Research laboratories need a small atomic layer deposition system to grow oxide and nitride films on single wafers. Some films react with heat alone and others need a plasma. One person loads each wafer by hand, opening the chamber many times a day without lifting anything heavy. No hand may be caught as it opens or closes.

The chemicals are toxic, and some catch fire in air. They must sit in an extracted space, and opening that space must stop the dosing. Vapour must meet no surface cooler than its source on the way to the wafer. Film on the chamber's side walls must come off for cleaning twice a year.

The site provides a dry vacuum pump on a KF40 flange, process gases on 1/4 inch face seals, a 100 mm extraction duct, air at 6 bar, cooling water, and 208 V three-phase power. We expect to build 20 systems a year.

| Need | Target or limit |
|---|---|
| Wafer | 200 mm, loaded at 1000 to 1300 mm above the floor |
| Free height over the wafer when open | 120 mm or more |
| Wafer stage | up to 400 °C |
| Sources | five, 100 ml each: two need carrier gas, two evaporate unaided, one is water; three heated to 130 °C |
| Plasma | 250 W or more, opened to or shut off from the chamber within 1.5 s, 200,000 cycles a year |
| Base pressure | 0.02 mbar or lower |
| Size, closed | 1100 mm wide, 850 mm deep |
| Height, open | 2050 mm |
| Free space behind the cabinet | 300 mm |
| Mass without pump | 350 kg |
| Connected load | 7 kW |

---

**Getting a hot, heavy lid out of the way**

The plasma has to arrive from above, so whatever opens the chamber also carries the plasma source. With the lid, a shut-off valve and a guard, I estimate 75 kg, still to be weighed. That rules out opening by hand.

A rear hinge is the obvious choice. The stack stands 535 mm above the seal, so tipped back from the chamber's rear edge it would reach 427 mm behind the cabinet, and I have 300. A hinge on the left would bring the open width to almost 1190 mm; the brief gives 1100 closed, and promises no room beside that. A plain vertical lift fits, but leaves the whole 150 °C lid hanging over the operator's hands.

I choose a lift of 150 mm that turns 100 degrees rearward on a single column. At 90 degrees the lid's nearest corner would stand √(48² + 53²) = 72 mm from the wafer's centre, so 28 mm in over the wafer, and could burn a hand. At 100 degrees it stands 104 mm away. The hood's corner then sweeps 256 mm behind the cabinet. One air cylinder does both: a follower on the column runs in a slotted sleeve, straight for 30 mm and turning over the next 120. The straight part clears the stage, which stands 7 mm above the seal, and the locating pin, which reaches 12 mm below it.

A 63 mm bore at 5.5 bar gives π/4 × 63² × 0.55 = 1710 N, 2.3 times the estimated weight. Taking that weight at the chamber's axis, 238 mm from the column, the moment is 736 × 0.238 = 175 N·m. A 30 mm column sees 66 MPa, which C45 steel bears easily: it yields above 300, and the cross holes under the arm's load open where the bending stress is nil. It is ground and hard-chromed to run in two bronze bushes. The sleeve is nitrided 42CrMo4, because the follower bears on a narrow line.

A slot with working play can't place a lid exactly. A stop roller ends the swing, and a coned pin enters a slotted PEEK bush with 0.17 mm of play. Piloted check valves hold the lid if the air fails. The hoist moves only while two buttons, 422 mm apart in deep collars, are both held.

**Chamber and stage**

The wafer sets the stage at 240 mm and the bore at 296. I make both chamber halves of 6061 aluminium. Stainless steel conducts about a tenth as well, and four cartridge heaters would leave it cold between them. At 20 a year I mill and turn from billet; a casting needs tooling and risks porosity in a vacuum wall. Heating the two halves, about 37 kg, by 130 K with 2 kW takes 37 × 900 × 130 / 2000 = 2160 s, or 36 minutes before losses. PEEK spacers 12 mm long stand between the chamber and the baseplate.

The stage has a 1500 W element brazed in between a plate and a cap. Its stem narrows to a tube 36 mm outside and 32 inside, so that less heat reaches the seal at its foot. At 400 °C against 150 °C walls it passes about 300 W: 167 W/m·K × 214 mm² × 250 K over an effective 29 mm. A separate liner takes the side-wall film. Its 246 mm opening lets it lift out over the stage. A second liner, screwed up into the lid, covers the side wall above the seal.

**Shutting off the plasma**

Precursor must not coat the plasma tube, so a valve stands between tube and chamber. A butterfly's disc would stay in the stream, and radicals die on metal. A gate leaves the 66 mm bore all but clear, but at 200,000 cycles a year a gate that drags its seal sheds particles onto the wafer.

So the gate rolls. The carriage runs on four dry ball bearings. At the end of its travel the gate meets the end wall, and rollers in 25 degree ramps press it down. The cylinder's 620 N becomes 620 / tan 25° = 1330 N before friction, or 5.8 N per millimetre of O-ring. On opening, the gate climbs 1.7 mm off its seat before it travels. The ramps use up 3.6 mm of the 80 mm travel, so the open gate's nose still stands 0.6 mm inside the bore's edge. The carriage is 17-4PH, for the rollers' contact pressure. The bellows spreads the stroke over many thin folds.

The plasma tube is alumina. Quartz is easier to buy, but hydrogen and ammonia plasmas attack it and put oxygen into nitride films. A water-cooled copper coil surrounds the tube, fed by a 300 W generator through a matching unit. A 5 mm PEEK ring limits the heat that both take from the valve.

**Keeping vapour warm and contained**

The cabinet is split: electrics on the left, chemicals in an extracted compartment on the right. A separate source cabinet beside the machine would add width and lengthen the heated lines. The five pots hang in a row under their valves. Each is bored from solid 316L, 41 mm inside and 106 deep, which is 140 ml; 100 ml stands 76 mm high and leaves room for vapour. Solid bar means no weld in the floor. Drip trays stand below.

Vapour rises through a heated manifold and riser into the chamber's rim, then crosses a face seal into ducts in the lid. The alternative, a heated hose to the moving lid, would flex at every opening. Water has its own block and riser, so it meets the other precursors only in the chamber. Ports are machined tube stubs, long enough for an orbital welding head. Pots come off at face seals.

Switches on doors, lid, vacuum, extraction and cooling water cut the air to the precursor valves and stop the generator. Argon purge goes on with the doors open.

**Making and assembling twenty a year**

Frame and skin are 304: sawn tube and laser-cut, folded sheet, welded, with no tooling to pay back. Most parts of the gas and pump lines are turned, milled or bent 316L, electropolished. Cylinders, small valves, flow controllers, gauges, heaters, generator and controls are bought.

The frame is welded first. Manifold and flow controllers go in before the rear wall closes the compartment. Then come baseplate, hoist, lower chamber and pump line; then the lid, dowelled to the column, with gate valve, source and matching unit stacked on it. Hood posts, electrics, pots, hood and doors finish it.

**Check against the brief**

The model below still lacks the screens, the corner guard and the overload release called for in this section. They must be in before release.

- Wafer 200 mm, height: met, at 1148 mm, between 1000 and 1300.
- Free height: met, 158 mm under the hood's edge against 120. The lid turns 4 mm clear of the wafer, but the hood still covers about 70% of it. That is the price of a hood that encloses the column. The lid's 150 °C corner still hangs bare just past the wafer's rear left edge, 1290 − 1148 = 142 mm above it, and can burn a hand that reaches beyond the wafer, so it needs a guard. Whether the umbilical keeps off the gate valve's hot bonnet at 100 degrees is to be tested.
- Hands: missed. Bare buttons would defeat one hand, but perhaps not a hand and elbow of the same arm: that takes 550 mm, and they stand 422 mm apart. So each sits in a collar 41 mm wide inside, which stands 25 mm above it. An elbow's tip, taken as a ball of 50 mm, sinks in by 25 − √(25² − 20.5²) = 11 mm; real elbows are to be tested. Screens must keep other people's hands out of the swing, which passes 300 − 256 = 44 mm from a wall. On the left it reaches 501 × sin 10° + 236 × cos 10° − 247 = 72 mm past the cabinet. Behind the cabinet the screens must stand apart from it: fixed to it, they would make it more than 670 + 256 = 926 mm deep, against 850. Their places, height and fixing have to be worked out for the room.
- Stage to 400 °C: to be tested. 6061 is soft at that heat, though it carries little: air inside the stem pulls its wall with 0.1 × 804 / 214 = 0.4 MPa. Creep belongs in the test.
- Five sources, 100 ml: met. Three have heaters; 130 °C with no cooler surface is to be tested. Above 150 °C the chamber walls become the cold spot.
- Extracted space, dosing stopped by its doors: provided; airflow and interlocks to be tested.
- Side-wall film: met, by two liners. The one below the seal would leave the lid's 14 mm of side wall bare, so a ring covers that, held by three screws from below. The stage leaves (296 − 240) / 2 = 28 mm for it, and it takes (296 − 252) / 2 = 22. The lid's dome has no liner, so for that film the lid itself must be blasted.
- Plasma 250 W: not shown. The generator gives 300 W, so cable, matching unit and coil may lose 50; their losses have to be worked out, and matching tested.
- Gate within 1.5 s: to be tested; 80 mm at 80 mm/s is 1 s. Its yearly cycles are also to be tested, bellows first.
- Base pressure: to be tested with the site's pump.
- Size closed: met, 989 by 765 mm over handles and rear fittings, against 1100 by 850.
- Height open: met, 1825 mm of 2050.
- Space behind: met, 256 mm of 300 at the widest point of the swing. The hood's farthest corner is 567 mm from the column, which stands 298 mm in from the back, but the swing ends before that corner points straight back: it stops at 567 × sin 72° − 298 = 241 mm.
- Mass: about 280 kg by estimate, to be weighed.
- Connected load: met, 5.49 kW of 7. Chamber and stage heaters take 3.5, the other heaters 1.02, generator 0.7, computer and 24 V supply 0.27.
- Site connections: provided. The vent also needs nitrogen on a 6 mm hose, which the brief doesn't name; the buyer has to be asked.

One more weak spot: a swing blocked just as the slot begins to turn loads the follower and dowels much harder than one blocked midway. Lifting, 5 mm into the turn, the spare 1710 − 736 = 974 N becomes 974 / (0.00298 × 37) = 8.8 kN at the follower, and a 16 mm one is rated for about 3. The drive needs an overload release, designed and tested before release.

design.py (build123d, millimetres) builds the pieces and their assembly, and ends with product, the parts list, where each made piece names the folder of its shop programs. Part 1 of 11:

FILE: design.py
"""Open-load plasma atomic layer deposition system."""
import math
from functools import cache

from build123d import *


UP, DOWN, RIGHT, LEFT, BACK, FRONT = (0, 0, 1), (0, 0, -1), (1, 0, 0), (-1, 0, 0), (0, 1, 0), (0, -1, 0)
ORIGIN, CUT = (0, 0, 0), Mode.SUBTRACT
ON_BASE = (Align.CENTER, Align.CENTER, Align.MIN)

# ---------------------------------------------------------------- screws
PITCH = {3: 0.5, 4: 0.7, 5: 0.8, 6: 1, 8: 1.25, 10: 1.5, 12: 1.75}
CLEARANCE = {3: 3.4, 4: 4.5, 5: 5.5, 6: 6.6, 8: 9, 10: 11}
CAP_HEAD = {3: (5.5, 2.5), 4: (7, 3), 5: (8.5, 4), 6: (10, 5), 8: (13, 6), 10: (16, 8)}  # ISO 4762: head, key
BUTTON_HEAD = {3: (5.7, 2), 4: (7.6, 2.5), 5: (9.5, 3), 6: (10.5, 4)}  # ISO 7380: head, key
HEX_HEAD = {8: (13, 5.3)}  # ISO 4017: flats, height
STANDOFF_D = {3: 4.2, 4: 7.1}  # self-clinching, and their holes
CLINCH = {3: (4.2, 6.3, 1.5), 4: (5.4, 7.9, 2)}  # clinch nuts: hole, body, height
DOVETAIL_W, DOVETAIL_NECK, DOVETAIL_ANGLE, DROP_HOLE, DROP_ANGLE = 6, 3, 60, 6.2, 45  # the milled groove for a cord of 3.5
LEAD_IN, SLIP, WELD_GAP = 0.5, 0.05, 0.1  # chamfer at a fit; play of a pilot and of a welded socket, on the diameter
SCREWS = {}  # the places of all screws, by piece
FITTING_H, COLLET_H, BULKHEAD_L = 17, 3, 14  # push-in fittings: screwed into M5, built into a unit, through a panel


def facing(point, way, across=None):
    """A place whose z axis points along way."""
    across = across or (BACK if abs(Vector(way).normalized().X) > 0.99 else RIGHT)
    return Plane(point, x_dir=across, z_dir=way).location


def z_axis(place):
    return tuple(round(v, 6) for v in Plane(place).z_dir)


def behind(depth, *places):
    return [place * Pos(0, 0, -depth) for place in places]


def polar(radius, angle, z=0):
    return radius * math.cos(math.radians(angle)), radius * math.sin(math.radians(angle)), z


def bolt_circle(diameter, count, z, start=45):
    return [polar(diameter / 2, start + 360 / count * k, z) for k in range(count)]


def grid(xs, ys, zs):
    return [(x, y, z) for x in xs for y in ys for z in zs]


def pair(half, middle=0):
    return middle - half, middle + half


class Screws:
    """Like screws of one joint. Their heads bear at seats and look along out, in each of the frames."""

    def __init__(self, head, d, length, seats, out, *frames):
        self.d, self.length, self.piece = d, length, f"{head} screw M{d}x{length}"
        self.places = [frame * facing(seat, out) for frame in frames or [Location()] for seat in seats]
        placed = SCREWS.setdefault(self.piece, [])
        self.names = [f"{self.piece}-{len(placed) + k + 1}" for k in range(len(self.places))]
        placed += self.places

    def nuts(self, grip):
        """Where their nuts bear, beyond this thickness."""
        return [place * facing((0, 0, -grip), DOWN) for place in self.places]


# ---------------------------------------------------------------- cabinet
WIDTH, DEPTH, CONSOLE_W = 915, 670, 540
SKIN, SKIN_Z0, SKIN_Z1, SLOPE = 1.5, 110, 1100, 47
KNEE_Z = SKIN_Z1 - SLOPE
JAMB_W, FASCIA_Z0 = 25, 1030
BASE_TUBE, BASE_WALL, TUBE_CORNER = 50, 2, 3
BASE_Z = SKIN_Z0 - BASE_TUBE / 2
FOOT_X, FOOT_INSET, BOSS_D, BOSS_H = (BASE_TUBE / 2, CONSOLE_W - BASE_TUBE / 2, WIDTH - BASE_TUBE / 2), 65, 22, 54
FOOT_Y = (FOOT_INSET, DEPTH - FOOT_INSET)
FOOT_THREAD, FOOT_THREAD_L, RAIL_BOSS_D = 12, 24, 14
POST, POST_WALL, TOP_RAIL_H = 25, 2.5, 50
POST_INSET = SKIN + POST / 2
POST_X, POST_Y = (POST_INSET, CONSOLE_W - POST_INSET, WIDTH - POST_INSET), (80, DEPTH - POST_INSET)
POST_MID_Y, POST_SPAN = sum(POST_Y) / 2, POST_Y[1] - POST_Y[0]
TOP_RAIL_L, SIDE_RAIL_L, DOOR_RAIL_L = POST_X[2] - POST_X[0] - POST, POST_SPAN + POST, POST_SPAN - POST
DECK_Z, DECK_T, DECK_INSET = 1110, 2, 2
DECK_W, DECK_D = WIDTH - 2 * DECK_INSET, DEPTH - SLOPE - 2 * DECK_INSET
PLATE_T, PLATE_Z = 15, DECK_Z - DECK_T
RAIL_Z = PLATE_Z - PLATE_T - TOP_RAIL_H / 2
POST_H = RAIL_Z - TOP_RAIL_H / 2 - SKIN_Z0
DOOR_RAIL_Z, ROOF_Z, SERVICES_Z1 = 902, 880, 230
RACK_Y, RACK_LEG, RACK_T = (134, 635), 40, 3
RACK_PANEL_W, RACK_HOLES, RACK_OPENING, RACK_U = 482.6, 465, 450, 44.45  # IEC 60297, 19 inch
GENERATOR_Z, COMPUTER_Z, RUNNER_LEG, RUNNER_T = 215, 330, 30, 2
MULLION_RIB = (25, 3)
PASSAGE_Y = (200, 550)  # the partition is cut away under the chamber
OPENINGS_Y, OPENING_Z, BAY_Z = ((95, 322), (350, 640)), (125, 868), (917, 1040)
ACCESS_Y, ACCESS_Z = (56, 662), (893, 1065)
RECESS_W, RECESS_H, RECESS_D, RECESS_X, RECESS_Z = 203, 91, 25, 713.5, 808.5
SPIGOT_D, SPIGOT_L = 100, 40  # extraction duct

AT_LEFT_PANEL, AT_PARTITION = Pos(0, 0, SKIN_Z0), Pos(CONSOLE_W, 0, SKIN_Z0)
AT_RIGHT_WALL, AT_FASCIA = Pos(WIDTH - SKIN, 0, SKIN_Z0), Pos(0, 0, KNEE_Z)
AT_REAR_WALL, AT_SERVICES = Pos(CONSOLE_W, DEPTH - SKIN, SKIN_Z0), Pos(SKIN, DEPTH - SKIN, SKIN_Z0)
AT_REAR_PANEL, AT_ACCESS = Pos(SKIN, DEPTH - SKIN, SERVICES_Z1), Pos(WIDTH, ACCESS_Y[0], ACCESS_Z[0])
AT_FLOOR, AT_ROOF = Pos(CONSOLE_W, 0, SKIN_Z0), Pos(CONSOLE_W, 0, ROOF_Z)
AT_RECESS = facing((RECESS_X, RECESS_D + SKIN, RECESS_Z), FRONT)
AT_SPIGOT = facing((730, DEPTH - SKIN, 760), BACK)
AT_BASEPLATE = Pos(WIDTH / 2, (DEPTH + SLOPE) / 2, PLATE_Z)
AT_DECK = facing((WIDTH / 2, (DEPTH + SLOPE) / 2, DECK_Z), DOWN)
AT_TOP_RAILS = [Pos(WIDTH / 2, y, RAIL_Z) for y in POST_Y]
AT_LEFT_RAIL, AT_RIGHT_RAIL = (Pos(x, POST_MID_Y, RAIL_Z) * Rot(0, 0, 90) for x in POST_X[::2])
AT_DOOR_RAIL = Pos(POST_X[2], POST_MID_Y, DOOR_RAIL_Z) * Rot(0, 0, 90)
AT_FRONT_POSTS, AT_REAR_POSTS = ([Pos(x, y, SKIN_Z0) for x in POST_X] for y in POST_Y)
AT_UPRIGHTS_A = [Pos(SKIN, RACK_Y[0], SKIN_Z0), Pos(CONSOLE_W - SKIN, RACK_Y[1], SKIN_Z0) * Rot(0, 0, 180)]
AT_UPRIGHTS_B = [Pos(CONSOLE_W - SKIN, RACK_Y[0], SKIN_Z0), Pos(SKIN, RACK_Y[1], SKIN_Z0) * Rot(0, 0, 180)]
SERVICES_Z, MAINS_Z = 170, 980
AT_ISOLATOR, AT_MAINS_GLAND = (facing((x, DEPTH, MAINS_Z), BACK) for x in (200, 280))
AT_UNIONS = [facing((x, DEPTH, SERVICES_Z), BACK) for x in (250, 300, 400, 450)]  # water in, water out, nitrogen, air
AT_PUMP_SOCKET, COUPLER_L = facing((350, DEPTH, SERVICES_Z), BACK), 30  # start and running signals of the outside pump
DATA_LINKS = {"Monitor": ("HDMI", "HDMI cable", 5.5), "Keyboard": ("USB-A", "USB cable", 4), "Network": ("RJ45", "Cat6", 5.5)}  # plug, cable, diameter
DATA_MOUTHS = {"HDMI": (14, 4.6), "USB-A": (12.5, 5.1), "RJ45": (11.9, 8.2)}
AT_DATA_SOCKETS = {name: facing((145 + 35 * k, DEPTH, SERVICES_Z), BACK) for k, name in enumerate(DATA_LINKS)}
AT_PULL, PULL_HOLES = facing((0, 375, 976), LEFT), 94
AT_RUNNERS = [Pos(CONSOLE_W / 2, sum(RACK_Y) / 2, z - units * RACK_U / 2 + 1.4) * Rot(0, 0, turn) * Pos(-RACK_OPENING / 2, 0, -RUNNER_T)
              for z, units in ((GENERATOR_Z, 3), (COMPUTER_Z, 2)) for turn in (0, 180)]
AT_MULLION_RIB = Pos(WIDTH - SKIN, OPENINGS_Y[0][1] + 6, OPENING_Z[0])
EYE_BOLTS = grid(pair(400), pair(230), [0])  # M8 in the baseplate

PLATE_SCREWS = Screws("Cap", 6, 16, grid((-300, 0, 300), [0], [TOP_RAIL_H / 2 + 8]), UP, *AT_TOP_RAILS)
DECK_SCREWS = Screws("Button", 4, 10, grid((56, 420, 784), (74, 657), [DECK_Z]), UP)
LEFT_RAIL_SCREWS = Screws("Button", 4, 10, grid([0], (193, 328, 463), [1051]), LEFT)
UPRIGHT_SCREWS = Screws("Button", 4, 10, grid([0], (RACK_Y[0] + RACK_LEG / 2, RACK_Y[1] - RACK_LEG / 2), range(207, 1008, 200)), LEFT)
PULL_SCREWS = Screws("Button", 6, 12, grid(pair(PULL_HOLES / 2), [0], [-SKIN]), DOWN, AT_PULL)
REAR_SCREWS = Screws("Button", 4, 10, grid(POST_X[:2], [DEPTH], (260, 545, 830)), BACK)
ACCESS_SCREWS = Screws("Button", 4, 10, [*grid([WIDTH + SKIN], (80, 365, 652), [1057]), *grid([WIDTH + SKIN], (80, 652), [DOOR_RAIL_Z])], RIGHT)
GLOVE_BOX_SCREWS = Screws("Cap", 5, 10, grid([WIDTH + SKIN], pair(190, DEPTH / 2), [DOOR_RAIL_Z - 2]), RIGHT)
AT_DOOR_SWITCH, DOOR_SWITCH_H, DOOR_LEAD_HOLE = facing((WIDTH + SKIN, DEPTH / 2, DOOR_RAIL_Z + 2), RIGHT), 30, 13
DOOR_SWITCH_SCREWS = Screws("Cap", 4, 30, grid(pair(16), [0], [22]), UP, AT_DOOR_SWITCH)

# ---------------------------------------------------------------- doors
FRONT_DOOR_X, FRONT_DOOR_Z, FRONT_DOOR_OUT = (2, 536), (72, 1051), 30
SIDE_DOOR_W, SIDE_DOOR_H, SIDE_DOOR_Z, SIDE_DOOR_OUT, SIDE_DOOR_GAP = 320, 814, 476, 32, 2
FRONT_DOOR_W, FRONT_DOOR_H = FRONT_DOOR_X[1] - FRONT_DOOR_X[0], FRONT_DOOR_Z[1] - FRONT_DOOR_Z[0]
SEAL_T, SEAL_W, SEAL_GAP = 4.5, 10, 3  # foam, squeezed by a third
HINGE_OUT, HINGE_H, HINGE_W, HINGE_FOOT, HINGE_LUG, HINGE_PIN = 22, 32, 12, 4, 12, 4
FRONT_HINGE_X = 10
SIDE_HINGE_Y = pair(SIDE_DOOR_W + (SIDE_DOOR_GAP + HINGE_W) / 2, DEPTH / 2)
DISH_D, DISH_DEPTH, CAM_T, CAM_SQUARE, CAM_RAMP = 72, 20, 5, 8, 3.5
CAM_W, CAM_LAND, CAM_REACH = 18, 4, (30, 56)
FRONT_CAM_DEPTH, SIDE_CAM_DEPTH = FRONT_DOOR_OUT + SKIN + 0.1, SIDE_DOOR_OUT + SKIN + 0.1

AT_FRONT_DOOR = facing((sum(FRONT_DOOR_X) / 2, -FRONT_DOOR_OUT, sum(FRONT_DOOR_Z) / 2), BACK)
AT_DOOR_STUD, DOOR_STUD_D = facing((FRONT_DOOR_X[1], -16, 406), RIGHT), 5
AT_SIDE_DOORS = [facing((WIDTH + SIDE_DOOR_OUT, y, SIDE_DOOR_Z), LEFT) for y in pair((SIDE_DOOR_W + SIDE_DOOR_GAP) / 2, DEPTH / 2)]
AT_FRONT_HINGES = [Pos(FRONT_HINGE_X, -HINGE_OUT, z) * Rot(0, 0, -90) for z in pair(392, sum(FRONT_DOOR_Z) / 2)]
AT_SIDE_HINGES = [Pos(WIDTH + HINGE_OUT, y, z) * Rot(flip, 0, 0) for y, flip in zip(SIDE_HINGE_Y, (0, 180)) for z in pair(323, SIDE_DOOR_Z)]
AT_LATCH = facing((503, -FRONT_DOOR_OUT, sum(FRONT_DOOR_Z) / 2), FRONT)
AT_DISH = facing((WIDTH + SIDE_DOOR_OUT, 393, SIDE_DOOR_Z), RIGHT, FRONT)
AT_MAGNETS = [Pos(WIDTH + 18, y, SIDE_DOOR_Z + SIDE_DOOR_H / 2) for y in pair(17, DEPTH / 2)]  # one on each leaf

HINGE_SCREWS = Screws("Button", 4, 10, grid([HINGE_FOOT - HINGE_OUT], [0], pair(11)), RIGHT, *AT_FRONT_HINGES, *AT_SIDE_HINGES)
KNUCKLE_SCREWS = Screws("Button", 4, 10, grid([-8], [HINGE_W / 2 + SKIN], pair(11)), BACK, *AT_SIDE_HINGES)
LATCH_SCREW = Screws("Button", 5, 12, [(0, 0, -FRONT_CAM_DEPTH - CAM_T)], DOWN, AT_LATCH)
HANDLE_SCREW = Screws("Button", 5, 12, [(0, 0, -SIDE_CAM_DEPTH - CAM_T)], DOWN, AT_DISH)
MAGNET_SCREWS = Screws("Button", 3, 8, grid(pair(7), [0], [4]), UP, *AT_MAGNETS)

# ---------------------------------------------------------------- controls
CONTROL_HOLE, CONTROL_THREAD, CONTROL_L = 22.3, 22, 42  # IEC 60947-5-1
BUTTON_TRAVEL, STOP_TRAVEL, GUARD_FLOOR, LAMP_D = 3, 4, 2, 6
BUTTON_COLLAR = (41, 35)  # bore, height: it keeps elbows off the hoist's buttons
KEY_PITCH, KEY_EYE, KEY_RING_D = 37, 33, 25
OVERLAY_T = 0.5
CONTROL_GRIP, RECESS_FACE = SKIN + OVERLAY_T, RECESS_D - OVERLAY_T


def on_slope(x):
    return facing((x, SLOPE / 2, KNEE_Z + SLOPE / 2), (0, -1, 1)) * Pos(0, 0, OVERLAY_T)


AT_BUTTONS = [on_slope(x) for x in pair(211, CONSOLE_W / 2)]
AT_STOP, AT_LAMPS = on_slope(CONSOLE_W / 2), [on_slope(405), on_slope(433)]
AT_SELECTORS = [on_slope(120), facing((RECESS_X - KEY_PITCH, RECESS_FACE, RECESS_Z), FRONT)]
AT_KEYS = [facing((RECESS_X + KEY_PITCH * k, RECESS_FACE, RECESS_Z), FRONT) for k in range(3)]
AT_TOGGLE = facing((RECESS_X - 2 * KEY_PITCH, RECESS_FACE, RECESS_Z), FRONT)

# ---------------------------------------------------------------- chamber: sizes from its axis, in the plane of the seal
AXIS_X, AXIS_Y, SEAL_Z = 485, 372, 1140
AT_CHAMBER = Pos(AXIS_X, AXIS_Y, SEAL_Z)
CHAMBER_X, CHAMBER_Y, CHAMBER_BORE = (-185, 235), pair(190), 296
RIM_T, TUB_D, TUB_H, TUB_FLOOR = 20, 330, 80, -64
TRANSFER_X, DUCT_D, WATER_SHIFT = 195, 6, (20, -36)  # precursors and water rise through the rim and run on in the lid, by a duct each
TRANSFER_PORTS, DUCT_Z = [(TRANSFER_X, 0), (TRANSFER_X + WATER_SHIFT[0], WATER_SHIFT[1])], (56, 24)
# A coned pin places the closing lid to 0.1
LOCATOR_X, LOCATOR_D, LOCATOR_SEAT, LOCATOR_OUT, LOCATOR_CONE = 220, 10, 14, 12, (4, 9)  # cone: tip, length
LOCATOR_BUSH_D, LOCATOR_SLOT = 20, (LOCATOR_D + 4, LOCATOR_D + 0.2)
PUMP_PORT, PUMP_BORE = (-55, 80), 38
LINER_WALL, LINER_FLOOR = 6, 3
LID_LINER_HOLE, LID_LINER_T = 252, 3
STAGE_D, STAGE_TOP, STAGE_T, STAGE_CAP_T = 240, 7, 18, 6
ELEMENT_RADII, ELEMENT_W, ELEMENT_PITCH, ELEMENT_BEND = (50, 95), 6, 16, 12
STEM_D, STEM_BORE, STEM_PILOT, STEM_FLANGE = 40, 32, 36, (88, 15)
STEM_WAIST, STEM_COLLAR, STEM_TAPER = 36, 3, 6
STEM_SEAL = (70, 3)  # it rings the stem's screws, whose holes are open to the air
STEM_H = STAGE_TOP - STAGE_T - STAGE_CAP_T - TUB_FLOOR
STAGE_PROBE, STAGE_PROBE_DEPTH, LEAD_L = (-9, 0), 12, 100  # sheathed leads reach down through the stem
WAFER_D, WAFER_T = 200, 0.725  # SEMI M1
LID_T, LID_STEP, THROAT_D = 75, 45, 66
DOME = [(CHAMBER_BORE / 2, 0), (CHAMBER_BORE / 2, 14), (115, 14), (THROAT_D / 2, 50)]
LID_CORNERS = [[(x, y), (x + along, y), (x, y - math.copysign(across, y))] for x, along, across in ((CHAMBER_X[0], 42, 30), (CHAMBER_X[1], -28, 20)) for y in CHAMBER_Y]
OPTIC_ANGLE, OPTIC_SEAT, OPTIC_BORE, SCOOP_D, BLANK_T = 70, 125, 14, 60, 8  # ellipsometer ports, aimed at the wafer's middle
CARTRIDGE_D, CARTRIDGE_L, CARTRIDGE_OUT, TAB_T = 10, 300, 16, 2
GRIP_W, GRIP_H, GRIP_OUT, GRIP_T = 112, 22, 38, 3
LID_MID_X = sum(CHAMBER_X) / 2
LID_SEAL, PORT_SEAL, TRANSFER_SEAL, OPTIC_SEAL, STACK_SEAL = (310, 5), (44, 3), (12, 3), (20, 3), (75, 4)  # O-rings: bore, cord

AT_DUCT_ENDS = [AT_CHAMBER * facing((CHAMBER_X[1], y, z), RIGHT) for (_, y), z in zip(TRANSFER_PORTS, DUCT_Z)]
AT_LOCATOR = AT_CHAMBER * Pos(LOCATOR_X, 0, 0)
AT_PUMP_PORT = AT_CHAMBER * Pos(*PUMP_PORT, -TUB_H)
AT_OPTICS = [AT_CHAMBER * Pos(0, 0, STAGE_TOP) * Rot(tilt, 0, 0) * Pos(0, 0, OPTIC_SEAT) for tilt in (OPTIC_ANGLE, -OPTIC_ANGLE)]
AT_RIM_HEATERS = [AT_CHAMBER * facing((CHAMBER_X[0], y, -RIM_T / 2), LEFT, way) for y, way in zip(pair(176), (BACK, FRONT))]
AT_LID_HEATERS = [AT_CHAMBER * facing((x, CHAMBER_Y[0], 38), FRONT, way) for x, way in zip(pair(110, LID_MID_X), (LEFT, RIGHT))]
AT_THERMOCOUPLE, PROBE_L = AT_CHAMBER * Pos(-173, -127, LID_T), 10
TUB_WALL_R = (TUB_D + CHAMBER_BORE) / 4
AT_WALL_PROBE = AT_CHAMBER * facing(polar(TUB_WALL_R, 240, -TUB_H), DOWN)
AT_STAGE = AT_CHAMBER * Pos(0, 0, STAGE_TOP - STAGE_T)
AT_LINER = AT_CHAMBER * Pos(0, 0, TUB_FLOOR)
AT_GRIP = AT_CHAMBER * Pos(LID_MID_X, CHAMBER_Y[0], 28)

CHAMBER_SCREWS = Screws("Cap", 8, 35, grid((-140, TRANSFER_X), pair(125), [-9]), UP, AT_CHAMBER)
LINER_SCREWS = Screws("Cap", 4, 10, bolt_circle(264, 3, TUB_FLOOR + LINER_FLOOR, 60), UP, AT_CHAMBER)
LID_LINER_SCREWS = Screws("Cap", 4, 10, bolt_circle(264, 3, DOME[1][1] - LID_LINER_T, 60), DOWN, AT_CHAMBER)
STEM_SCREWS = Screws("Cap", 5, 25, bolt_circle(54, 4, -TUB_H, 0), DOWN, AT_CHAMBER)
RIM_HEATER_SCREWS = Screws("Cap", 4, 10, [(14, 0, TAB_T)], UP, *AT_RIM_HEATERS)
LID_HEATER_SCREWS = Screws("Cap", 4, 10, [(14, 0, TAB_T)], UP, *AT_LID_HEATERS)
BLANK_SCREWS = Screws("Cap", 4, 16, bolt_circle(38, 4, BLANK_T), UP, *AT_OPTICS)
GRIP_SCREWS = Screws("Cap", 4, 10, grid(pair(GRIP_W / 2 + 12), [-GRIP_T], pair(5)), FRONT, AT_GRIP)
LUG_T = 0.8  # a ring terminal
LID_EARTH_SCREW = Screws("Button", 4, 8, [(-173, -104, LID_T + LUG_T)], UP, AT_CHAMBER)
TUB_EARTH_SCREW = Screws("Button", 4, 8, [polar(TUB_WALL_R, 225, -TUB_H - LUG_T)], DOWN, AT_CHAMBER)

# ---------------------------------------------------------------- hoist
HOIST_X, LIFT, SWING = 247, 150, 100
COLUMN_D, COLUMN_Z = 30, (748, 1235)
BUSH_D, BUSH_L, BUSH_FLANGE, WIPER_H, PILOT_D, PILOT_H = 38, 25, (44, 3), 5, 50, 4
BUSH_CLOSES = 0.03  # by this its bore shrinks as it is pressed in
HEAD_X, HEAD_Y, HEAD_H = (-107, 29), (-90, 86), 37
CABLE_TUBE, CABLE_TUBE_D, CABLE_TUBE_BORE, CABLE_TUBE_Z = (-62, -42), 54, 48, (PLATE_Z + 5, 1254)
CABLE_BUSH_BORE, CABLE_BUSH_MOUTH = 46, 3  # the umbilical slides on it through the baseplate
SLEEVE_D, SLEEVE_BORE, SLEEVE_SEAT, SLEEVE_Z = 90, 64, 65, (685, 955)
HOUSING_H, HOUSING_FLANGES, MOUNT_PILOT_H = PLATE_Z - PLATE_T - SLEEVE_Z[1], (12, 15), 20
ROLLER_D, ROLLER_Z, ROLLER_ANGLE, CAM_STRAIGHT = 16, 780, 180, 30  # the lid clears stage and plinth before it turns
CAM_PLAY, LANDING_PLAY, LANDING = 0.8, 0.3, 15  # the slot narrows at its foot: the lid arrives within 1.6 of its place, and the locating pin gathers 3
COLLAR_D, COLLAR_H, COLLAR_FLAT, CUP_D, CUP_H, CUP_CAP_T = 62, 26, 30, 60, 38, 3
ROLLER_W, ROLLER_SHOULDER, ROLLER_STUD, ROLLER_STUD_L, ROLLER_SHANK = 11, 0.6, 6, 16, 8  # cam follower KR16
ROLLER_SEAT, ROLLER_RELIEF = (6.01, ROLLER_SHANK + 0.5), (7, 2)  # across, deep: the shank's H7 seat in the collar, and room for the stud's tip in the column
# A dowel through the column holds the collar, and another the arm
DOWEL_D, DOWEL_L, DOWEL_SEAT, BOSS_SCREW_Z = 8, 55, 7.98, (34, 73)
THRUST_BORE, THRUST_D, THRUST_W, WASHER_T = 20, 42, 12, 2  # bearing 6004
SPARE_STROKE = 2  # the lid seats before the piston does
CYLINDER_SQUARE, CYLINDER_HOLES, CYLINDER_L, MOUNT_T = 75, 56.5, 121 + LIFT + SPARE_STROKE, 15  # ISO 15552, bore 63
ROD_SHOULDER, ROD_THREAD = 37 + SPARE_STROKE, 32
ARM_Z, ARM_FACE, ARM_BACK, ARM_HALF, ARM_BOSS = (1150, 1245), 15, 35, 104, 28
ARM_RAMP, ARM_SEAT, INSULATOR_T = 80, ARM_FACE + 10, AXIS_X + CHAMBER_X[0] - HOIST_X - ARM_BACK
ARM_GRIP = ARM_BACK - ARM_SEAT + INSULATOR_T
BRACKET_T, GUIDE_D, GUIDE_W, GUIDE_SEAT, GUIDE_Z = 14, 19, 6, 5.98, 1236  # bearing 626 ends the closing swing
BRACKET_SCREW_OUT, BRACKET_WASHER = 10, (16, 8.4, 1.6)  # its two large screws stand proud, and nuts on them clamp it
BRACKET_H, BRACKET_EDGE, BRACKET_POCKET, FORK = GUIDE_Z - DECK_Z + 14, ARM_FACE - 1.5, 6, (GUIDE_W + 0.2, 27)
BRACKET = [(-109, 0), (25, 0), (25, 32), (BRACKET_EDGE, 32, 4), (BRACKET_EDGE, BRACKET_H, 10), (-12, BRACKET_H, 14), (-50, 50), (-50, 32, 2.5), (-109, 32)]


def on_hoist(z):
    return Pos(HOIST_X, AXIS_Y, z)


AT_HEAD, AT_HOUSING, AT_SLEEVE, AT_COLUMN = on_hoist(PLATE_Z), on_hoist(SLEEVE_Z[1]), on_hoist(SLEEVE_Z[0]), on_hoist(COLUMN_Z[0])
AT_CYLINDER, AT_CUP, AT_ARM = on_hoist(SLEEVE_Z[0] - MOUNT_T), on_hoist(COLUMN_Z[0] + THRUST_W), on_hoist(ARM_Z[0])
AT_COLLAR = on_hoist(ROLLER_Z) * Rot(0, 0, ROLLER_ANGLE)
AT_ROLLER = AT_COLLAR * facing((COLLAR_FLAT, 0, 0), RIGHT)
AT_ROLLER_RELIEF = AT_COLLAR * facing((COLUMN_D / 2, 0, 0), RIGHT)
AT_DOWELS = [facing((HOIST_X, AXIS_Y, z), FRONT) for z in (ROLLER_Z, ARM_Z[0] + sum(BOSS_SCREW_Z) / 2)]
AT_BRACKET = Pos(HOIST_X, AXIS_Y + HEAD_Y[0], DECK_Z)
AT_GUIDE = facing((HOIST_X + ARM_FACE - GUIDE_D / 2, AXIS_Y + HEAD_Y[0], GUIDE_Z), FRONT)
AT_COVER = AT_HEAD * facing((sum(HEAD_X) / 2 - 2, sum(HEAD_Y) / 2 + 2, HEAD_H + SKIN), DOWN)
AT_ADJUSTER, ADJUSTER_L = AT_BRACKET * facing((-50, -BRACKET_T / 2, 41), LEFT), 24
LID_SWITCH, LID_SWITCH_THREAD, LID_SWITCH_GAP = (20, 62), 12, 1  # it senses the arm
AT_LID_SWITCH = AT_HEAD * Pos(*LID_SWITCH)
AT_GREASE_NIPPLE = AT_HOUSING * facing((0, -29, 70), FRONT)  # feeds both bushes
CYLINDER_CAP, CHECK_VALVE_L, PISTON_Z = 36, 22, -70 - LIFT
AT_HOIST_PORTS = [AT_CYLINDER * facing((-CYLINDER_SQUARE / 2 - CHECK_VALVE_L, 0, z), LEFT) for z in (CYLINDER_CAP / 2 - CYLINDER_L, -CYLINDER_CAP / 2)]
AT_HOIST_REEDS = [AT_CYLINDER * facing((0, 2 - CYLINDER_SQUARE / 2, PISTON_Z + lift), FRONT) for lift in (0, LIFT)]

HEAD_SCREWS = Screws("Cap", 8, 55, grid(pair(19), pair(36), [28]), UP, AT_HEAD)
SLEEVE_SCREWS = Screws("Cap", 6, 25, bolt_circle(78, 4, 12), UP, AT_HOUSING)
MOUNT_SCREWS = Screws("Cap", 6, 16, [(41, 0, 10)], RIGHT, *[AT_SLEEVE * Rot(0, 0, turn) for turn in range(0, 360, 90)])
CYLINDER_SCREWS = Screws("Cap", 8, 20, grid(pair(CYLINDER_HOLES / 2), pair(CYLINDER_HOLES / 2), [6]), UP, AT_CYLINDER)
CUP_SCREWS = Screws("Button", 4, 10, bolt_circle(51, 3, CUP_CAP_T), UP, AT_CUP)
COLUMN_SCREW = Screws("Button", 6, 12, [(0, 0, -WASHER_T)], DOWN, AT_COLUMN)
BOSS_SCREWS = Screws("Cap", 8, 25, grid([0], [-ARM_BOSS], BOSS_SCREW_Z), FRONT, AT_ARM)
ARM_SCREWS = Screws("Cap", 10, 50, grid([ARM_SEAT], pair(52), (18, 48)), LEFT, AT_ARM)
BRACKET_SCREWS = Screws("Cap", 8, 35, grid((-96, 13), [-BRACKET_T - BRACKET_SCREW_OUT], [19]), FRONT, AT_BRACKET)
AT_BRACKET_WASHERS = behind(BRACKET_SCREW_OUT, *BRACKET_SCREWS.places)
BRACKET_LOCKS = Screws("Cap", 4, 20, [(-84, -BRACKET_T, 27), *grid((-24, -12), [-BRACKET_T], [22])], FRONT, AT_BRACKET)
ADJUSTER_SCREW = Screws("Cap", 6, 30, [(0, 0, ADJUSTER_L)], UP, AT_ADJUSTER)
COVER_SCREWS = Screws("Button", 4, 10, grid((-60, -20), [72], [HEAD_H + SKIN]), UP, AT_HEAD)

# ---------------------------------------------------------------- gate valve, plasma source, matching unit
LID_Z = SEAL_Z + LID_T
GATE_Z, GATE_TURN, GATE_TRAVEL = 1316, 162, 80
GATE_H, ISO63_D, ISO63_HOLES = 70, 130, 110  # ISO-F 63
GATE_SLOT, GATE_SLOT_CORNER, GATE_END, GATE_BODY_CORNER = (113, 26.2), 4.5, -46, 25
GATE_MOUTH, BONNET_END, BONNET_SQUARE = 132, 252, 50
BELLOWS_D, BELLOWS_BORE, GATE_BELLOWS_L, VALVE_STEM_D, VALVE_FLANGE_T = 26, 14, 115, 10, 8
# Nothing slides: the carriage runs on four wheels, the gate on four rollers in its ramps and on two at the end wall.
# 620 N at the stem seat it with 1250 N, and it climbs 1.7 off the seat before it travels.
GATE_W, GATE_T, GATE_RAMP, GATE_RELEASE, GATE_NOSE, GATE_NOTCH = 81, 20, 25, 4, -44, (-26, 33)
GATE_PIN, GATE_ROLLER_D, GATE_WHEEL_BORE, GATE_WHEEL_D, GATE_BEARING_W = 5, 16, 17, 26, 5  # bearings 625 and 6803
RAMP_X, RAMP_Z, WHEEL_X, AXLE_D, AXLE_SHOULDER, AXLE_HEAD = pair(12), -1, (-32, 30), 8, 0.5, (19, 1)
CARRIAGE_FRONT, CARRIAGE_BACK, CARRIAGE_W, CARRIAGE_H, GATE_PLAY = -40, (42, 51), 93, 25, 0.3  # the play lets the hot gate grow in its fork
GATE_FACE = 0.1 - GATE_SLOT[1] / 2
GATE_SPRING_L, GATE_SPRING_D, GATE_SPRING_WIRE, GATE_SPRING_SEAT = 16, 5, 0.6, 5.5
GATE_PIN_L, GATE_PIN_IN, GATE_PIN_SEAT, GATE_VENT = 16, 10.5, GATE_PIN - 0.02, 2.5
STEM_THREAD, STEM_THREAD_L, STEM_FLATS, RELIEF_W, BELLOWS_COLLAR_T = 6, 9, (8, 10), 2, 3  # flats: across, long
# Four waisted posts keep each cylinder from its valve's heat. With the valve open, the flats of stem and rod stand between them.
YOKE_H, YOKE_D, YOKE_FLATS, YOKE_WAIST, YOKE_THREAD_L = 30, 8, (7, 10), (4.5, 3, 17), 16  # waist: across, from, to
VALVE_ROD_D, VALVE_ROD_OUT, VALVE_ROD_THREAD_L, STEM_PASSAGE = 12, 12, 13, 13
# The carriage is screwed on until it lies level, to half a turn, and locked by a nut
GATE_STUD_L = 18
GATE_STEM_SPAN = CARRIAGE_BACK[0] + GATE_STUD_L - BONNET_END, VALVE_FLANGE_T + YOKE_H - VALVE_ROD_OUT - GATE_TRAVEL
MOUTH_SEAL, MOUTH_CORNER = (118, 36, 2), 8  # middle line and cord
GATE_SEAL, BONNET_SEAL, TUBE_SEAL = (69, 3.5), (33, 2), (65, 3)
ACTUATOR_D, ACTUATOR_L = 46, 130
BONNET_FLANGE, SPOOL_FLANGES = (15, 64), (16, 12)
SPOOL_H = GATE_Z - GATE_H / 2 - LID_Z
# The gate's seat is the lapped end of the spool, which reaches through the body to the floor of the slot.
SEAT_D, SEAT_H, SEAT_SEAL = 80, (GATE_H - GATE_SLOT[1]) / 2, (85, 4)
JACKET_D, JACKET_Z = 212, (1240, 1348)
BOX_HALF, BOX_Z, BOX_FLOOR, BOX_ROOF, BOX_WALL, BOX_COVER = 97, (1378, 1590), 18, 12, 10, 2
BOX_H = BOX_Z[1] - BOX_Z[0]
# A PEEK ring keeps the gate valve's heat from the source and the matching unit: with its screws and the air it passes 0.35 W/K.
BREAK_D, BREAK_BORE, BREAK_T = 106, 74, 5
NECK_H = BOX_Z[0] - BREAK_T - GATE_Z - GATE_H / 2
TUBE_D, TUBE_BORE, TUBE_Z = 65, 57, (1358, 1612)
TUBE_L, TUBE_FLOOR = TUBE_Z[1] - TUBE_Z[0], TUBE_Z[0] - GATE_Z - GATE_H / 2
TUBE_SEAL_Z, TUBE_GROOVE_W, TUBE_END_PLAY = 10, 4, 0.5
CAP_FLANGE, CAP_DOME_D, CAP_FLAT, CAP_BORE, CAP_SEAT = (144, 8), 74, 34, (8, 51), TUBE_Z[1] - BOX_Z[1] + TUBE_END_PLAY
COIL_D, COIL_PITCH, COIL_TURNS, COIL_TUBE, COIL_WALL, COIL_Z, COIL_LEAD = 78, 14, 4.5, 6, 1, 70, 130
COIL_BUSH_D, COIL_BUSH_BORE, COIL_CLAMP_W, COIL_CLAMP_SLIT, COIL_CLAMP_DEPTH = 20, COIL_TUBE - 0.2, 12, 1, 23
COIL_BUSH_SEAT, COIL_BUSH_BARB = COIL_BUSH_D + 0.1, (COIL_BUSH_D + 0.7, 2)  # barb: across, long
ELBOW_LEG, ELBOW_SOCKET = 17, 13  # push-in elbow 6
MATCH_W, MATCH_Y, MATCH_Z, MATCH_T = 93, (272, 530), (1380, 1628), 2
MATCH_D, MATCH_H = MATCH_Y[1] - MATCH_Y[0], MATCH_Z[1] - MATCH_Z[0]
MATCH_X = AXIS_X - BOX_HALF - MATCH_W
MATCH_MID_X = MATCH_X + MATCH_W / 2
CAPACITOR_D, CAPACITOR_L, TERMINAL_OUT, TERMINAL_Z, RF_STRAP_T, RF_STRAP_W = 54, 165, 29, -76, 1, 14
DETECTOR_H, N_JACK = MATCH_H - 2 * MATCH_T - CAPACITOR_L - RF_STRAP_T, (15.88, 1.058, 18)  # type N: thread, pitch, length
BOARD_W, BOARD_H, BOARD_T, BOARD_CORNER, BOARD_GAP = 210, 165, 1.6, 2, 10
BOARD_HOLES = grid((6 - BOARD_W / 2, 0, BOARD_W / 2 - 6), (6 - BOARD_H / 2, 0, BOARD_H / 2 - 6), [BOARD_T])

AT_SPOOL, AT_BOX = Pos(AXIS_X, AXIS_Y, LID_Z), Pos(AXIS_X, AXIS_Y, BOX_Z[0])
AT_GATE = Pos(AXIS_X, AXIS_Y, GATE_Z) * Rot(0, 0, GATE_TURN)
AT_GATE_PINS = [AT_GATE * facing((x, way[1] * (edge - GATE_PIN_IN), RAMP_Z), way)
                for xs, edge in ((RAMP_X, GATE_W / 2), ([GATE_END + GATE_ROLLER_D / 2], GATE_NOTCH[1])) for way in (BACK, FRONT) for x in xs]
AT_GATE_AXLES = [AT_GATE * facing((x, way[1] * CARRIAGE_W / 2, 0), way) for way in (BACK, FRONT) for x in WHEEL_X]
AT_GATE_SPRINGS = [AT_GATE * facing((CARRIAGE_BACK[0], y, RAMP_Z), LEFT) for y in pair(30)]
AT_GATE_SEAL = facing((0, 0, GATE_FACE), DOWN)  # on the gate
AT_SEAT_BORE = facing((0, 0, -GATE_H / 2), DOWN)  # on the body
AT_GATE_RAMP = AT_GATE * Rot(0, GATE_RAMP - 90, 0)
AT_GATE_FLANGE = AT_GATE * facing((BONNET_END, 0, 0), RIGHT)
AT_GATE_CYLINDER = AT_GATE_FLANGE * Pos(0, 0, VALVE_FLANGE_T + YOKE_H)
AT_GATE_PORTS = [AT_GATE_CYLINDER * facing((0, ACTUATOR_D / 2 - 1, z), BACK) for z in (15, ACTUATOR_L - 9)]
AT_GATE_REEDS = [AT_GATE_CYLINDER * Pos(0, 0, z) for z in (27.5, 27.5 + GATE_TRAVEL)]  # at the middle of the piston
SADDLE, SADDLE_FOOT, SADDLE_WAY = (32, 14, 6), 3.5, (0.6, 0.8, 0)  # it holds the umbilical off the hot bonnet
AT_SADDLE = facing((262, 444, GATE_Z + BONNET_SQUARE / 2), UP, SADDLE_WAY)
AT_SOURCE_FLANGE, AT_TUBE_CAP = Pos(AXIS_X, AXIS_Y, GATE_Z + GATE_H / 2), Pos(AXIS_X, AXIS_Y, BOX_Z[1])
AT_BREAK = AT_SOURCE_FLANGE * Pos(0, 0, NECK_H)
AT_GAS_PORT = AT_TUBE_CAP * facing((0, CAP_FLAT, 47), BACK)
AT_LEADS = [AT_BOX * facing((BOX_WALL - BOX_HALF, y, z), RIGHT) for y, z in zip(pair(COIL_D / 2), (COIL_Z, COIL_Z + COIL_PITCH * COIL_TURNS))]
AT_SENSOR, SENSOR_FOOT = AT_BOX * facing((-45, -BOX_HALF, 63), FRONT), 4
AT_SCREEN, SCREEN_D, SCREEN_T = AT_BOX * facing((13, BOX_COVER - BOX_HALF, 64), BACK), 52, 4
AT_MATCH = facing((AXIS_X - BOX_HALF, sum(MATCH_Y) / 2, sum(MATCH_Z) / 2), LEFT)
AT_MATCH_COVER = facing((MATCH_X, sum(MATCH_Y) / 2, sum(MATCH_Z) / 2), RIGHT)
AT_CAPACITORS = [Pos(MATCH_MID_X, y, MATCH_Z[1] - MATCH_T) * Rot(0, 0, turn) for y, turn in ((308, 0), (375, 180))]
# An L network: the detector feeds both capacitors
AT_TERMINALS = [place * facing((0, -TERMINAL_OUT, TERMINAL_Z), FRONT) for place in AT_CAPACITORS]
AT_DETECTOR = Pos(MATCH_MID_X, 495, MATCH_Z[0] + MATCH_T)
AT_COIL_CLAMPS = [lead * Pos(0, 0, -COIL_CLAMP_DEPTH) * turn for lead, turn in zip(AT_LEADS, (Rot(180, 0, 0), Rot(0, 0, 90)))]
AT_COIL_ELBOWS = [lead * Pos(0, 0, BOX_HALF - BOX_WALL - COIL_LEAD + ELBOW_SOCKET - ELBOW_LEG) * Rot(0, 0, turn) for lead, turn in zip(AT_LEADS, (-90, 0))]
AT_FEED_STRAP, AT_COIL_STRAP = AT_DETECTOR * Pos(0, 0, DETECTOR_H), AT_TERMINALS[1]
AT_SHUNT_STRAP, AT_MATCH_EARTH = (facing((MATCH_MID_X, MATCH_Y[0] + MATCH_T, z), BACK, DOWN) for z in (MATCH_Z[1] - 9, MATCH_Z[0] + 9))
AT_RETURN_STRAP = AT_COIL_CLAMPS[0] * facing((COIL_CLAMP_W, 25, BOX_WALL + MATCH_T - COIL_CLAMP_DEPTH), UP, FRONT)
AT_WATER_UNIONS = [facing((AXIS_X - BOX_HALF - 14, MATCH_Y[0], z), FRONT) for z in (1398, 1428)]
AT_UNION_LEG = facing((0, 0, 22), LEFT)
AT_MATCH_GROMMET, GROMMET = facing((MATCH_X, 335, 1435), LEFT), (20, 14)
AT_BOARD = facing((MATCH_X - BOARD_GAP, 420, 1540), LEFT, FRONT)
AT_MATCH_FAN, FAN_T, GUARD_WIRE = facing((MATCH_X, 410, 1422), LEFT), 25, 1.6

SPOOL_SCREWS = Screws("Cap", 6, 25, bolt_circle(144, 8, 16, 22.5), UP, AT_SPOOL)
GATE_LOWER_SCREWS = Screws("Hex", 8, 25, bolt_circle(ISO63_HOLES, 4, -GATE_H / 2 - 12), DOWN, AT_GATE)
GATE_UPPER_SCREWS = Screws("Cap", 8, 25, bolt_circle(ISO63_HOLES, 4, GATE_H / 2 + 12), UP, AT_GATE)
BONNET_SCREWS = Screws("Cap", 6, 25, grid([GATE_MOUTH + BONNET_FLANGE[0]], pair(55), pair(25)), RIGHT, AT_GATE)
SADDLE_SCREWS = Screws("Button", 4, 8, grid(pair(11), [0], [SADDLE_FOOT]), UP, AT_SADDLE)

GATE_CYLINDER_SCREWS = Screws("Cap", 4, 16, grid(pair(20), pair(20), [VALVE_FLANGE_T]), UP, AT_GATE_CYLINDER)
AT_GATE_POSTS = behind(VALVE_FLANGE_T + YOKE_H, *GATE_CYLINDER_SCREWS.places)
BOX_FLOOR_SCREWS = Screws("Cap", 5, 30, bolt_circle(90, 4, BOX_FLOOR - 2, GATE_TURN), UP, AT_BOX)
BOX_WALL_SCREWS = Screws("Cap", 4, 20, grid(pair(BOX_HALF - BOX_WALL / 2), pair(70), [6]), DOWN, AT_BOX)
BOX_ROOF_SCREWS = Screws("Cap", 4, 16, grid(pair(BOX_HALF - BOX_WALL / 2), pair(70), [BOX_H - 5]), UP, AT_BOX)
BOX_COVER_SCREWS = Screws("Cap", 3, 8, [*grid((-92, 0, 92), [-BOX_HALF], [BOX_H - 6]), *grid(pair(92), [-BOX_HALF], [26])], FRONT, AT_BOX, AT_BOX * Rot(0, 0, 180))
SENSOR_SCREWS = Screws("Cap", 3, 8, grid([0], pair(12), [SENSOR_FOOT]), UP, AT_SENSOR)
SCREEN_SCREWS = Screws("Button", 3, 8, grid(pair(25), pair(25), [-BOX_COVER]), DOWN, AT_SCREEN)
TUBE_CAP_SCREWS = Screws("Cap", 4, 16, bolt_circle(134, 6, 8, 0), UP, AT_TUBE_CAP)
MATCH_SCREWS = Screws("Button", 5, 10, grid([-BOX_HALF - MATCH_T], pair(55), (35, 175)), LEFT, AT_BOX)
MATCH_COVER_SCREWS = Screws("Button", 3, 8, grid(pair(90), [MATCH_H / 2], [9]), BACK, AT_MATCH_COVER, AT_MATCH_COVER * Rot(0, 0, 180))
CAPACITOR_SCREWS = Screws("Button", 4, 10, grid([0], pair(20), [MATCH_T]), UP, *AT_CAPACITORS)
DETECTOR_SCREWS = Screws("Button", 4, 8, grid([0], pair(18), [-MATCH_T]), DOWN, AT_DETECTOR)
TERMINAL_SCREWS = Screws("Button", 4, 8, [(0, 0, RF_STRAP_T)], UP, *AT_TERMINALS, *[place * facing((0, 0, -CAPACITOR_L), DOWN) for place in AT_CAPACITORS], AT_FEED_STRAP)
COIL_CLAMP_SCREWS = Screws("Cap", 4, 16, [(COIL_CLAMP_W, COIL_CLAMP_W / 2 + RF_STRAP_T, 0)], BACK, *AT_COIL_CLAMPS)
RETURN_SCREW = Screws("Button", 4, 10, [(0, 0, RF_STRAP_T)], UP, AT_RETURN_STRAP)
MATCH_FRONT_SCREWS = Screws("Button", 4, 8, [(0, 0, -MATCH_T)], DOWN, AT_SHUNT_STRAP, AT_MATCH_EARTH)
BOARD_SCREWS = Screws("Cap", 3, 8, BOARD_HOLES, UP, AT_BOARD)
AT_BOARD_SPACERS = behind(BOARD_T + BOARD_GAP + MATCH_T, *BOARD_SCREWS.places)
MATCH_FAN_SCREWS = Screws("Cap", 3, 30, grid(pair(25), pair(25), [FAN_T + GUARD_WIRE]), UP, AT_MATCH_FAN)

# ---------------------------------------------------------------- hood and plinth
HOOD_X, HOOD_Y, HOOD_Z, HOOD_T = (67, 748), (106, 608), (1156, 1672), 1
HOOD_W, HOOD_D, HOOD_H = (b - a for a, b in (HOOD_X, HOOD_Y, HOOD_Z))
VENT_Y, VENT_Z, VENT_PITCH, VENT_D, VENT_COUNT = 349, 1453, 10, 5, 7
PILLAR_X, PILLAR_Y, PILLAR_D, PILLAR_FOOT_H, PILLAR_THREAD_L = (342, 690), pair(172, AXIS_Y), 19, 32, 14
PILLAR_FLATS, PILLAR_FOOT_BORE = (17, 14), 8.4  # flats: across, long
STRAP_Z, STRAP_T, FAN_GAP = 1660, 3, 5
PAD_H = HOOD_Z[1] - HOOD_T - STRAP_Z - STRAP_T
PLINTH_SPACER, SPACER_THREAD_L = 40, 10
PLINTH_W, PLINTH_D, PLINTH_H, PLINTH_LIP = 632, 482, PLINTH_SPACER + SKIN, 22

AT_HOOD = Pos(HOOD_X[0], HOOD_Y[0], HOOD_Z[0])
AT_PILLARS = [Pos(point) for point in grid(PILLAR_X, PILLAR_Y, [LID_Z])]
AT_STRAPS = [Pos(x, AXIS_Y, STRAP_Z) for x in PILLAR_X]
AT_HOOD_FAN = Pos(585, 300, STRAP_Z - FAN_GAP - FAN_T)
AT_PLINTHS = [Pos(431, 347, DECK_Z + PLINTH_H) * Rot(0, 0, turn) * Rot(180, 0, 0) for turn in (0, 180)]

STRAP_SCREWS = Screws("Button", 6, 12, grid(PILLAR_X, PILLAR_Y, [STRAP_Z + STRAP_T]), UP)
HOOD_SCREWS = Screws("Button", 5, 12, grid(PILLAR_X, pair(140, AXIS_Y), [HOOD_Z[1]]), UP)
HOOD_FAN_SCREWS = Screws("Cap", 4, 35, grid(pair(52.5), pair(52.5), [-GUARD_WIRE]), DOWN, AT_HOOD_FAN)
PLINTH_SCREWS = Screws("Button", 5, 10, [*grid(pair(304), (16, 207), [0]), (0, 229, 0)], DOWN, *AT_PLINTHS)
AT_FAN_SPACERS, AT_PLINTH_SPACERS = behind(GUARD_WIRE + FAN_T + FAN_GAP + STRAP_T, *HOOD_FAN_SCREWS.places), behind(PLINTH_H, *PLINTH_SCREWS.places)

# ---------------------------------------------------------------- pump line
KF = {16: (30, 17.2, 19, 16), 40: (55, 41.2, 42, PUMP_BORE)}  # ISO 2861: flange, recess, tube, bore
KF_GAP, KF_RIM, ELBOW = 3.9, 3, 65
PUMP_SPOOL_L, STUB_Z, STUB_L, STUB_SEAT, STUB_SOCKET = 130, -65, 60, 23, KF[16][2] + 0.25
PUMP_FLANGE, HUB_D, HUB_H, HUB_FLATS = (76, 12), 60, 28, 50
VALVE_D, VALVE_BORE, VALVE_SEAT, VALVE_BOTTOM, VALVE_TRAVEL = 80, 54, 22, -60, 40  # the open poppet stands below the outlet
VALVE_TOP, OUTLET_SEAT, OUTLET_SOCKET = VALVE_SEAT + 8, 32, KF[40][2] + 0.25
POPPET_T, POPPET_H, POPPET_SEAL, VALVE_SEAL = 8, 18, (39, 3.5), (57, 2.5)
POPPET_STEM_SPAN = VALVE_BOTTOM - VALVE_SEAT + POPPET_H, VALVE_FLANGE_T + YOKE_H - VALVE_ROD_OUT - VALVE_TRAVEL
VALVE_BELLOWS_L = VALVE_SEAT - POPPET_T - VALVE_BOTTOM
TRAP_D, TRAP_L, TRAP_END_L, TRAP_WALL, TRAP_CAP_T = 100, 90, 45, 2, 3
PUMP_JACKET_D, HUB_Z = 104, ELBOW + KF_GAP + PUMP_SPOOL_L + STUB_Z  # the hub, over the middle of the valve

AT_VALVE = AT_PUMP_PORT * Pos(0, 0, -PUMP_SPOOL_L - KF_GAP - ELBOW)
AT_VALVE_FLANGE = AT_VALVE * facing((0, 0, VALVE_BOTTOM), DOWN)
AT_VALVE_CYLINDER = AT_VALVE_FLANGE * Pos(0, 0, VALVE_FLANGE_T + YOKE_H)
AT_TRAP = AT_VALVE * facing((0, ELBOW + KF_GAP, 0), BACK)
AT_OUTLET = AT_TRAP * Pos(0, 0, TRAP_L + 2 * TRAP_END_L)
OUTLET_Z, OUTLET_HOLE = round(AT_OUTLET.position.Z), KF[40][2] + 6  # the rear panel parts from the mains panel here, and comes off with the foreline in place
AT_MAINS_PANEL = Pos(SKIN, DEPTH - SKIN, OUTLET_Z)
AT_KF40 = [AT_VALVE * facing((0, 0, ELBOW + KF_GAP / 2), DOWN), AT_VALVE * facing((0, ELBOW + KF_GAP / 2, 0), BACK)]
AT_KF16 = [AT_PUMP_PORT * Rot(0, 0, turn) * facing((STUB_L + KF_GAP / 2, 0, STUB_Z), RIGHT, UP) for turn in range(0, 360, 90)]
# The cold-cathode gauge stands behind a valve that is open only to pump down, to test for leaks and to vent. Its Pirani cell reads up to the atmosphere.
AT_GAUGE_VALVE, GAUGE_VALVE_L, GAUGE_VALVE_H = AT_KF16[2] * Pos(0, 0, KF_GAP / 2), 80, 70
AT_GAUGE_VALVE_PORT = AT_GAUGE_VALVE * facing((-GAUGE_VALVE_H, 0, GAUGE_VALVE_L / 2), LEFT)
AT_KF16.append(AT_GAUGE_VALVE * Pos(0, 0, GAUGE_VALVE_L + KF_GAP / 2))
AT_GAUGES = [AT_KF16[k] for k in (0, 1, 4, 3)]
CLAMP_EAR = {size: flange / 2 + 11 for size, (flange, *_) in KF.items()}
AT_CLAMPS = {size: [joint * Rot(0, 0, turn) for joint in joints for turn in (0, 180)] for size, joints in ((16, AT_KF16), (40, AT_KF40))}
AT_VALVE_PORT = AT_VALVE_CYLINDER * facing((ACTUATOR_D / 2 - 1, 0, 15), RIGHT)
AT_VENT_VALVE, VENT_VALVE_L = AT_KF16[1] * Pos(0, 0, KF_GAP / 2), 90
AT_VENT_PORT = AT_VENT_VALVE * facing((-18, 0, 45), LEFT)

PUMP_SPOOL_SCREWS = Screws("Cap", 5, 20, bolt_circle(64, 4, -12), DOWN, AT_PUMP_PORT)
VALVE_CYLINDER_SCREWS = Screws("Cap", 4, 16, bolt_circle(72, 4, VALVE_FLANGE_T), UP, AT_VALVE_CYLINDER)
AT_VALVE_POSTS = behind(VALVE_FLANGE_T + YOKE_H, *VALVE_CYLINDER_SCREWS.places)
CLAMP_SCREWS = {size: Screws("Cap", 4, 16, [(CLAMP_EAR[size], 8, 0)], BACK, *AT_CLAMPS[size]) for size in KF}

# ---------------------------------------------------------------- precursors and gas
GAS_TUBE, GAS_BORE, GAS_BEND, GAS_DRILL, GAS_SOCKET = 6.35, 4.55, 15, 4.6, 6.4
FACE_THREAD, FACE_PITCH, GASKET_T, GLAND_L, MALE_L, MALE_HEAD = 14.29, 1.411, 0.7, 33, 43, 21.7  # face seal 1/4, 9/16-18
FACE_JOINT = GASKET_T + GLAND_L
# Carrier argon enters both ends of the manifold, through a bubbler or its bypass valve, and sweeps the whole duct toward the riser.
# Water has a block and a riser of its own, which the purge argon sweeps.
SOURCE_X, BUBBLER_Y, BUBBLER_SPAN = AXIS_X + TRANSFER_X, (152, 520), 76
WATER_X, VAPOUR_Y = SOURCE_X + WATER_SHIFT[0], [AXIS_Y + WATER_SHIFT[1] + 66 * k for k in (-1, 0, 1)]
DOSE_Y = (BUBBLER_Y[0] + BUBBLER_SPAN / 2, *VAPOUR_Y[::2], BUBBLER_Y[1] - BUBBLER_SPAN / 2)
CARRIER_Y = (BUBBLER_Y[0] - BUBBLER_SPAN / 2, BUBBLER_Y[1] + BUBBLER_SPAN / 2)
DOSE_STUB, DOSE_TIP, DOSE_BODY, HAND_STUB, VALVE_BASE = 23, 42, (26, 32), 25, 12.7
# Each port of a gas block is a machined 1/4 tube stub, as long as a valve's: an orbital head 12.7 wide clamps both, and butt-welds them through.
WELD_STUB, VALVE_PLATE_HOLE = 7, 5
VALVE_REACH = DOSE_STUB + WELD_STUB
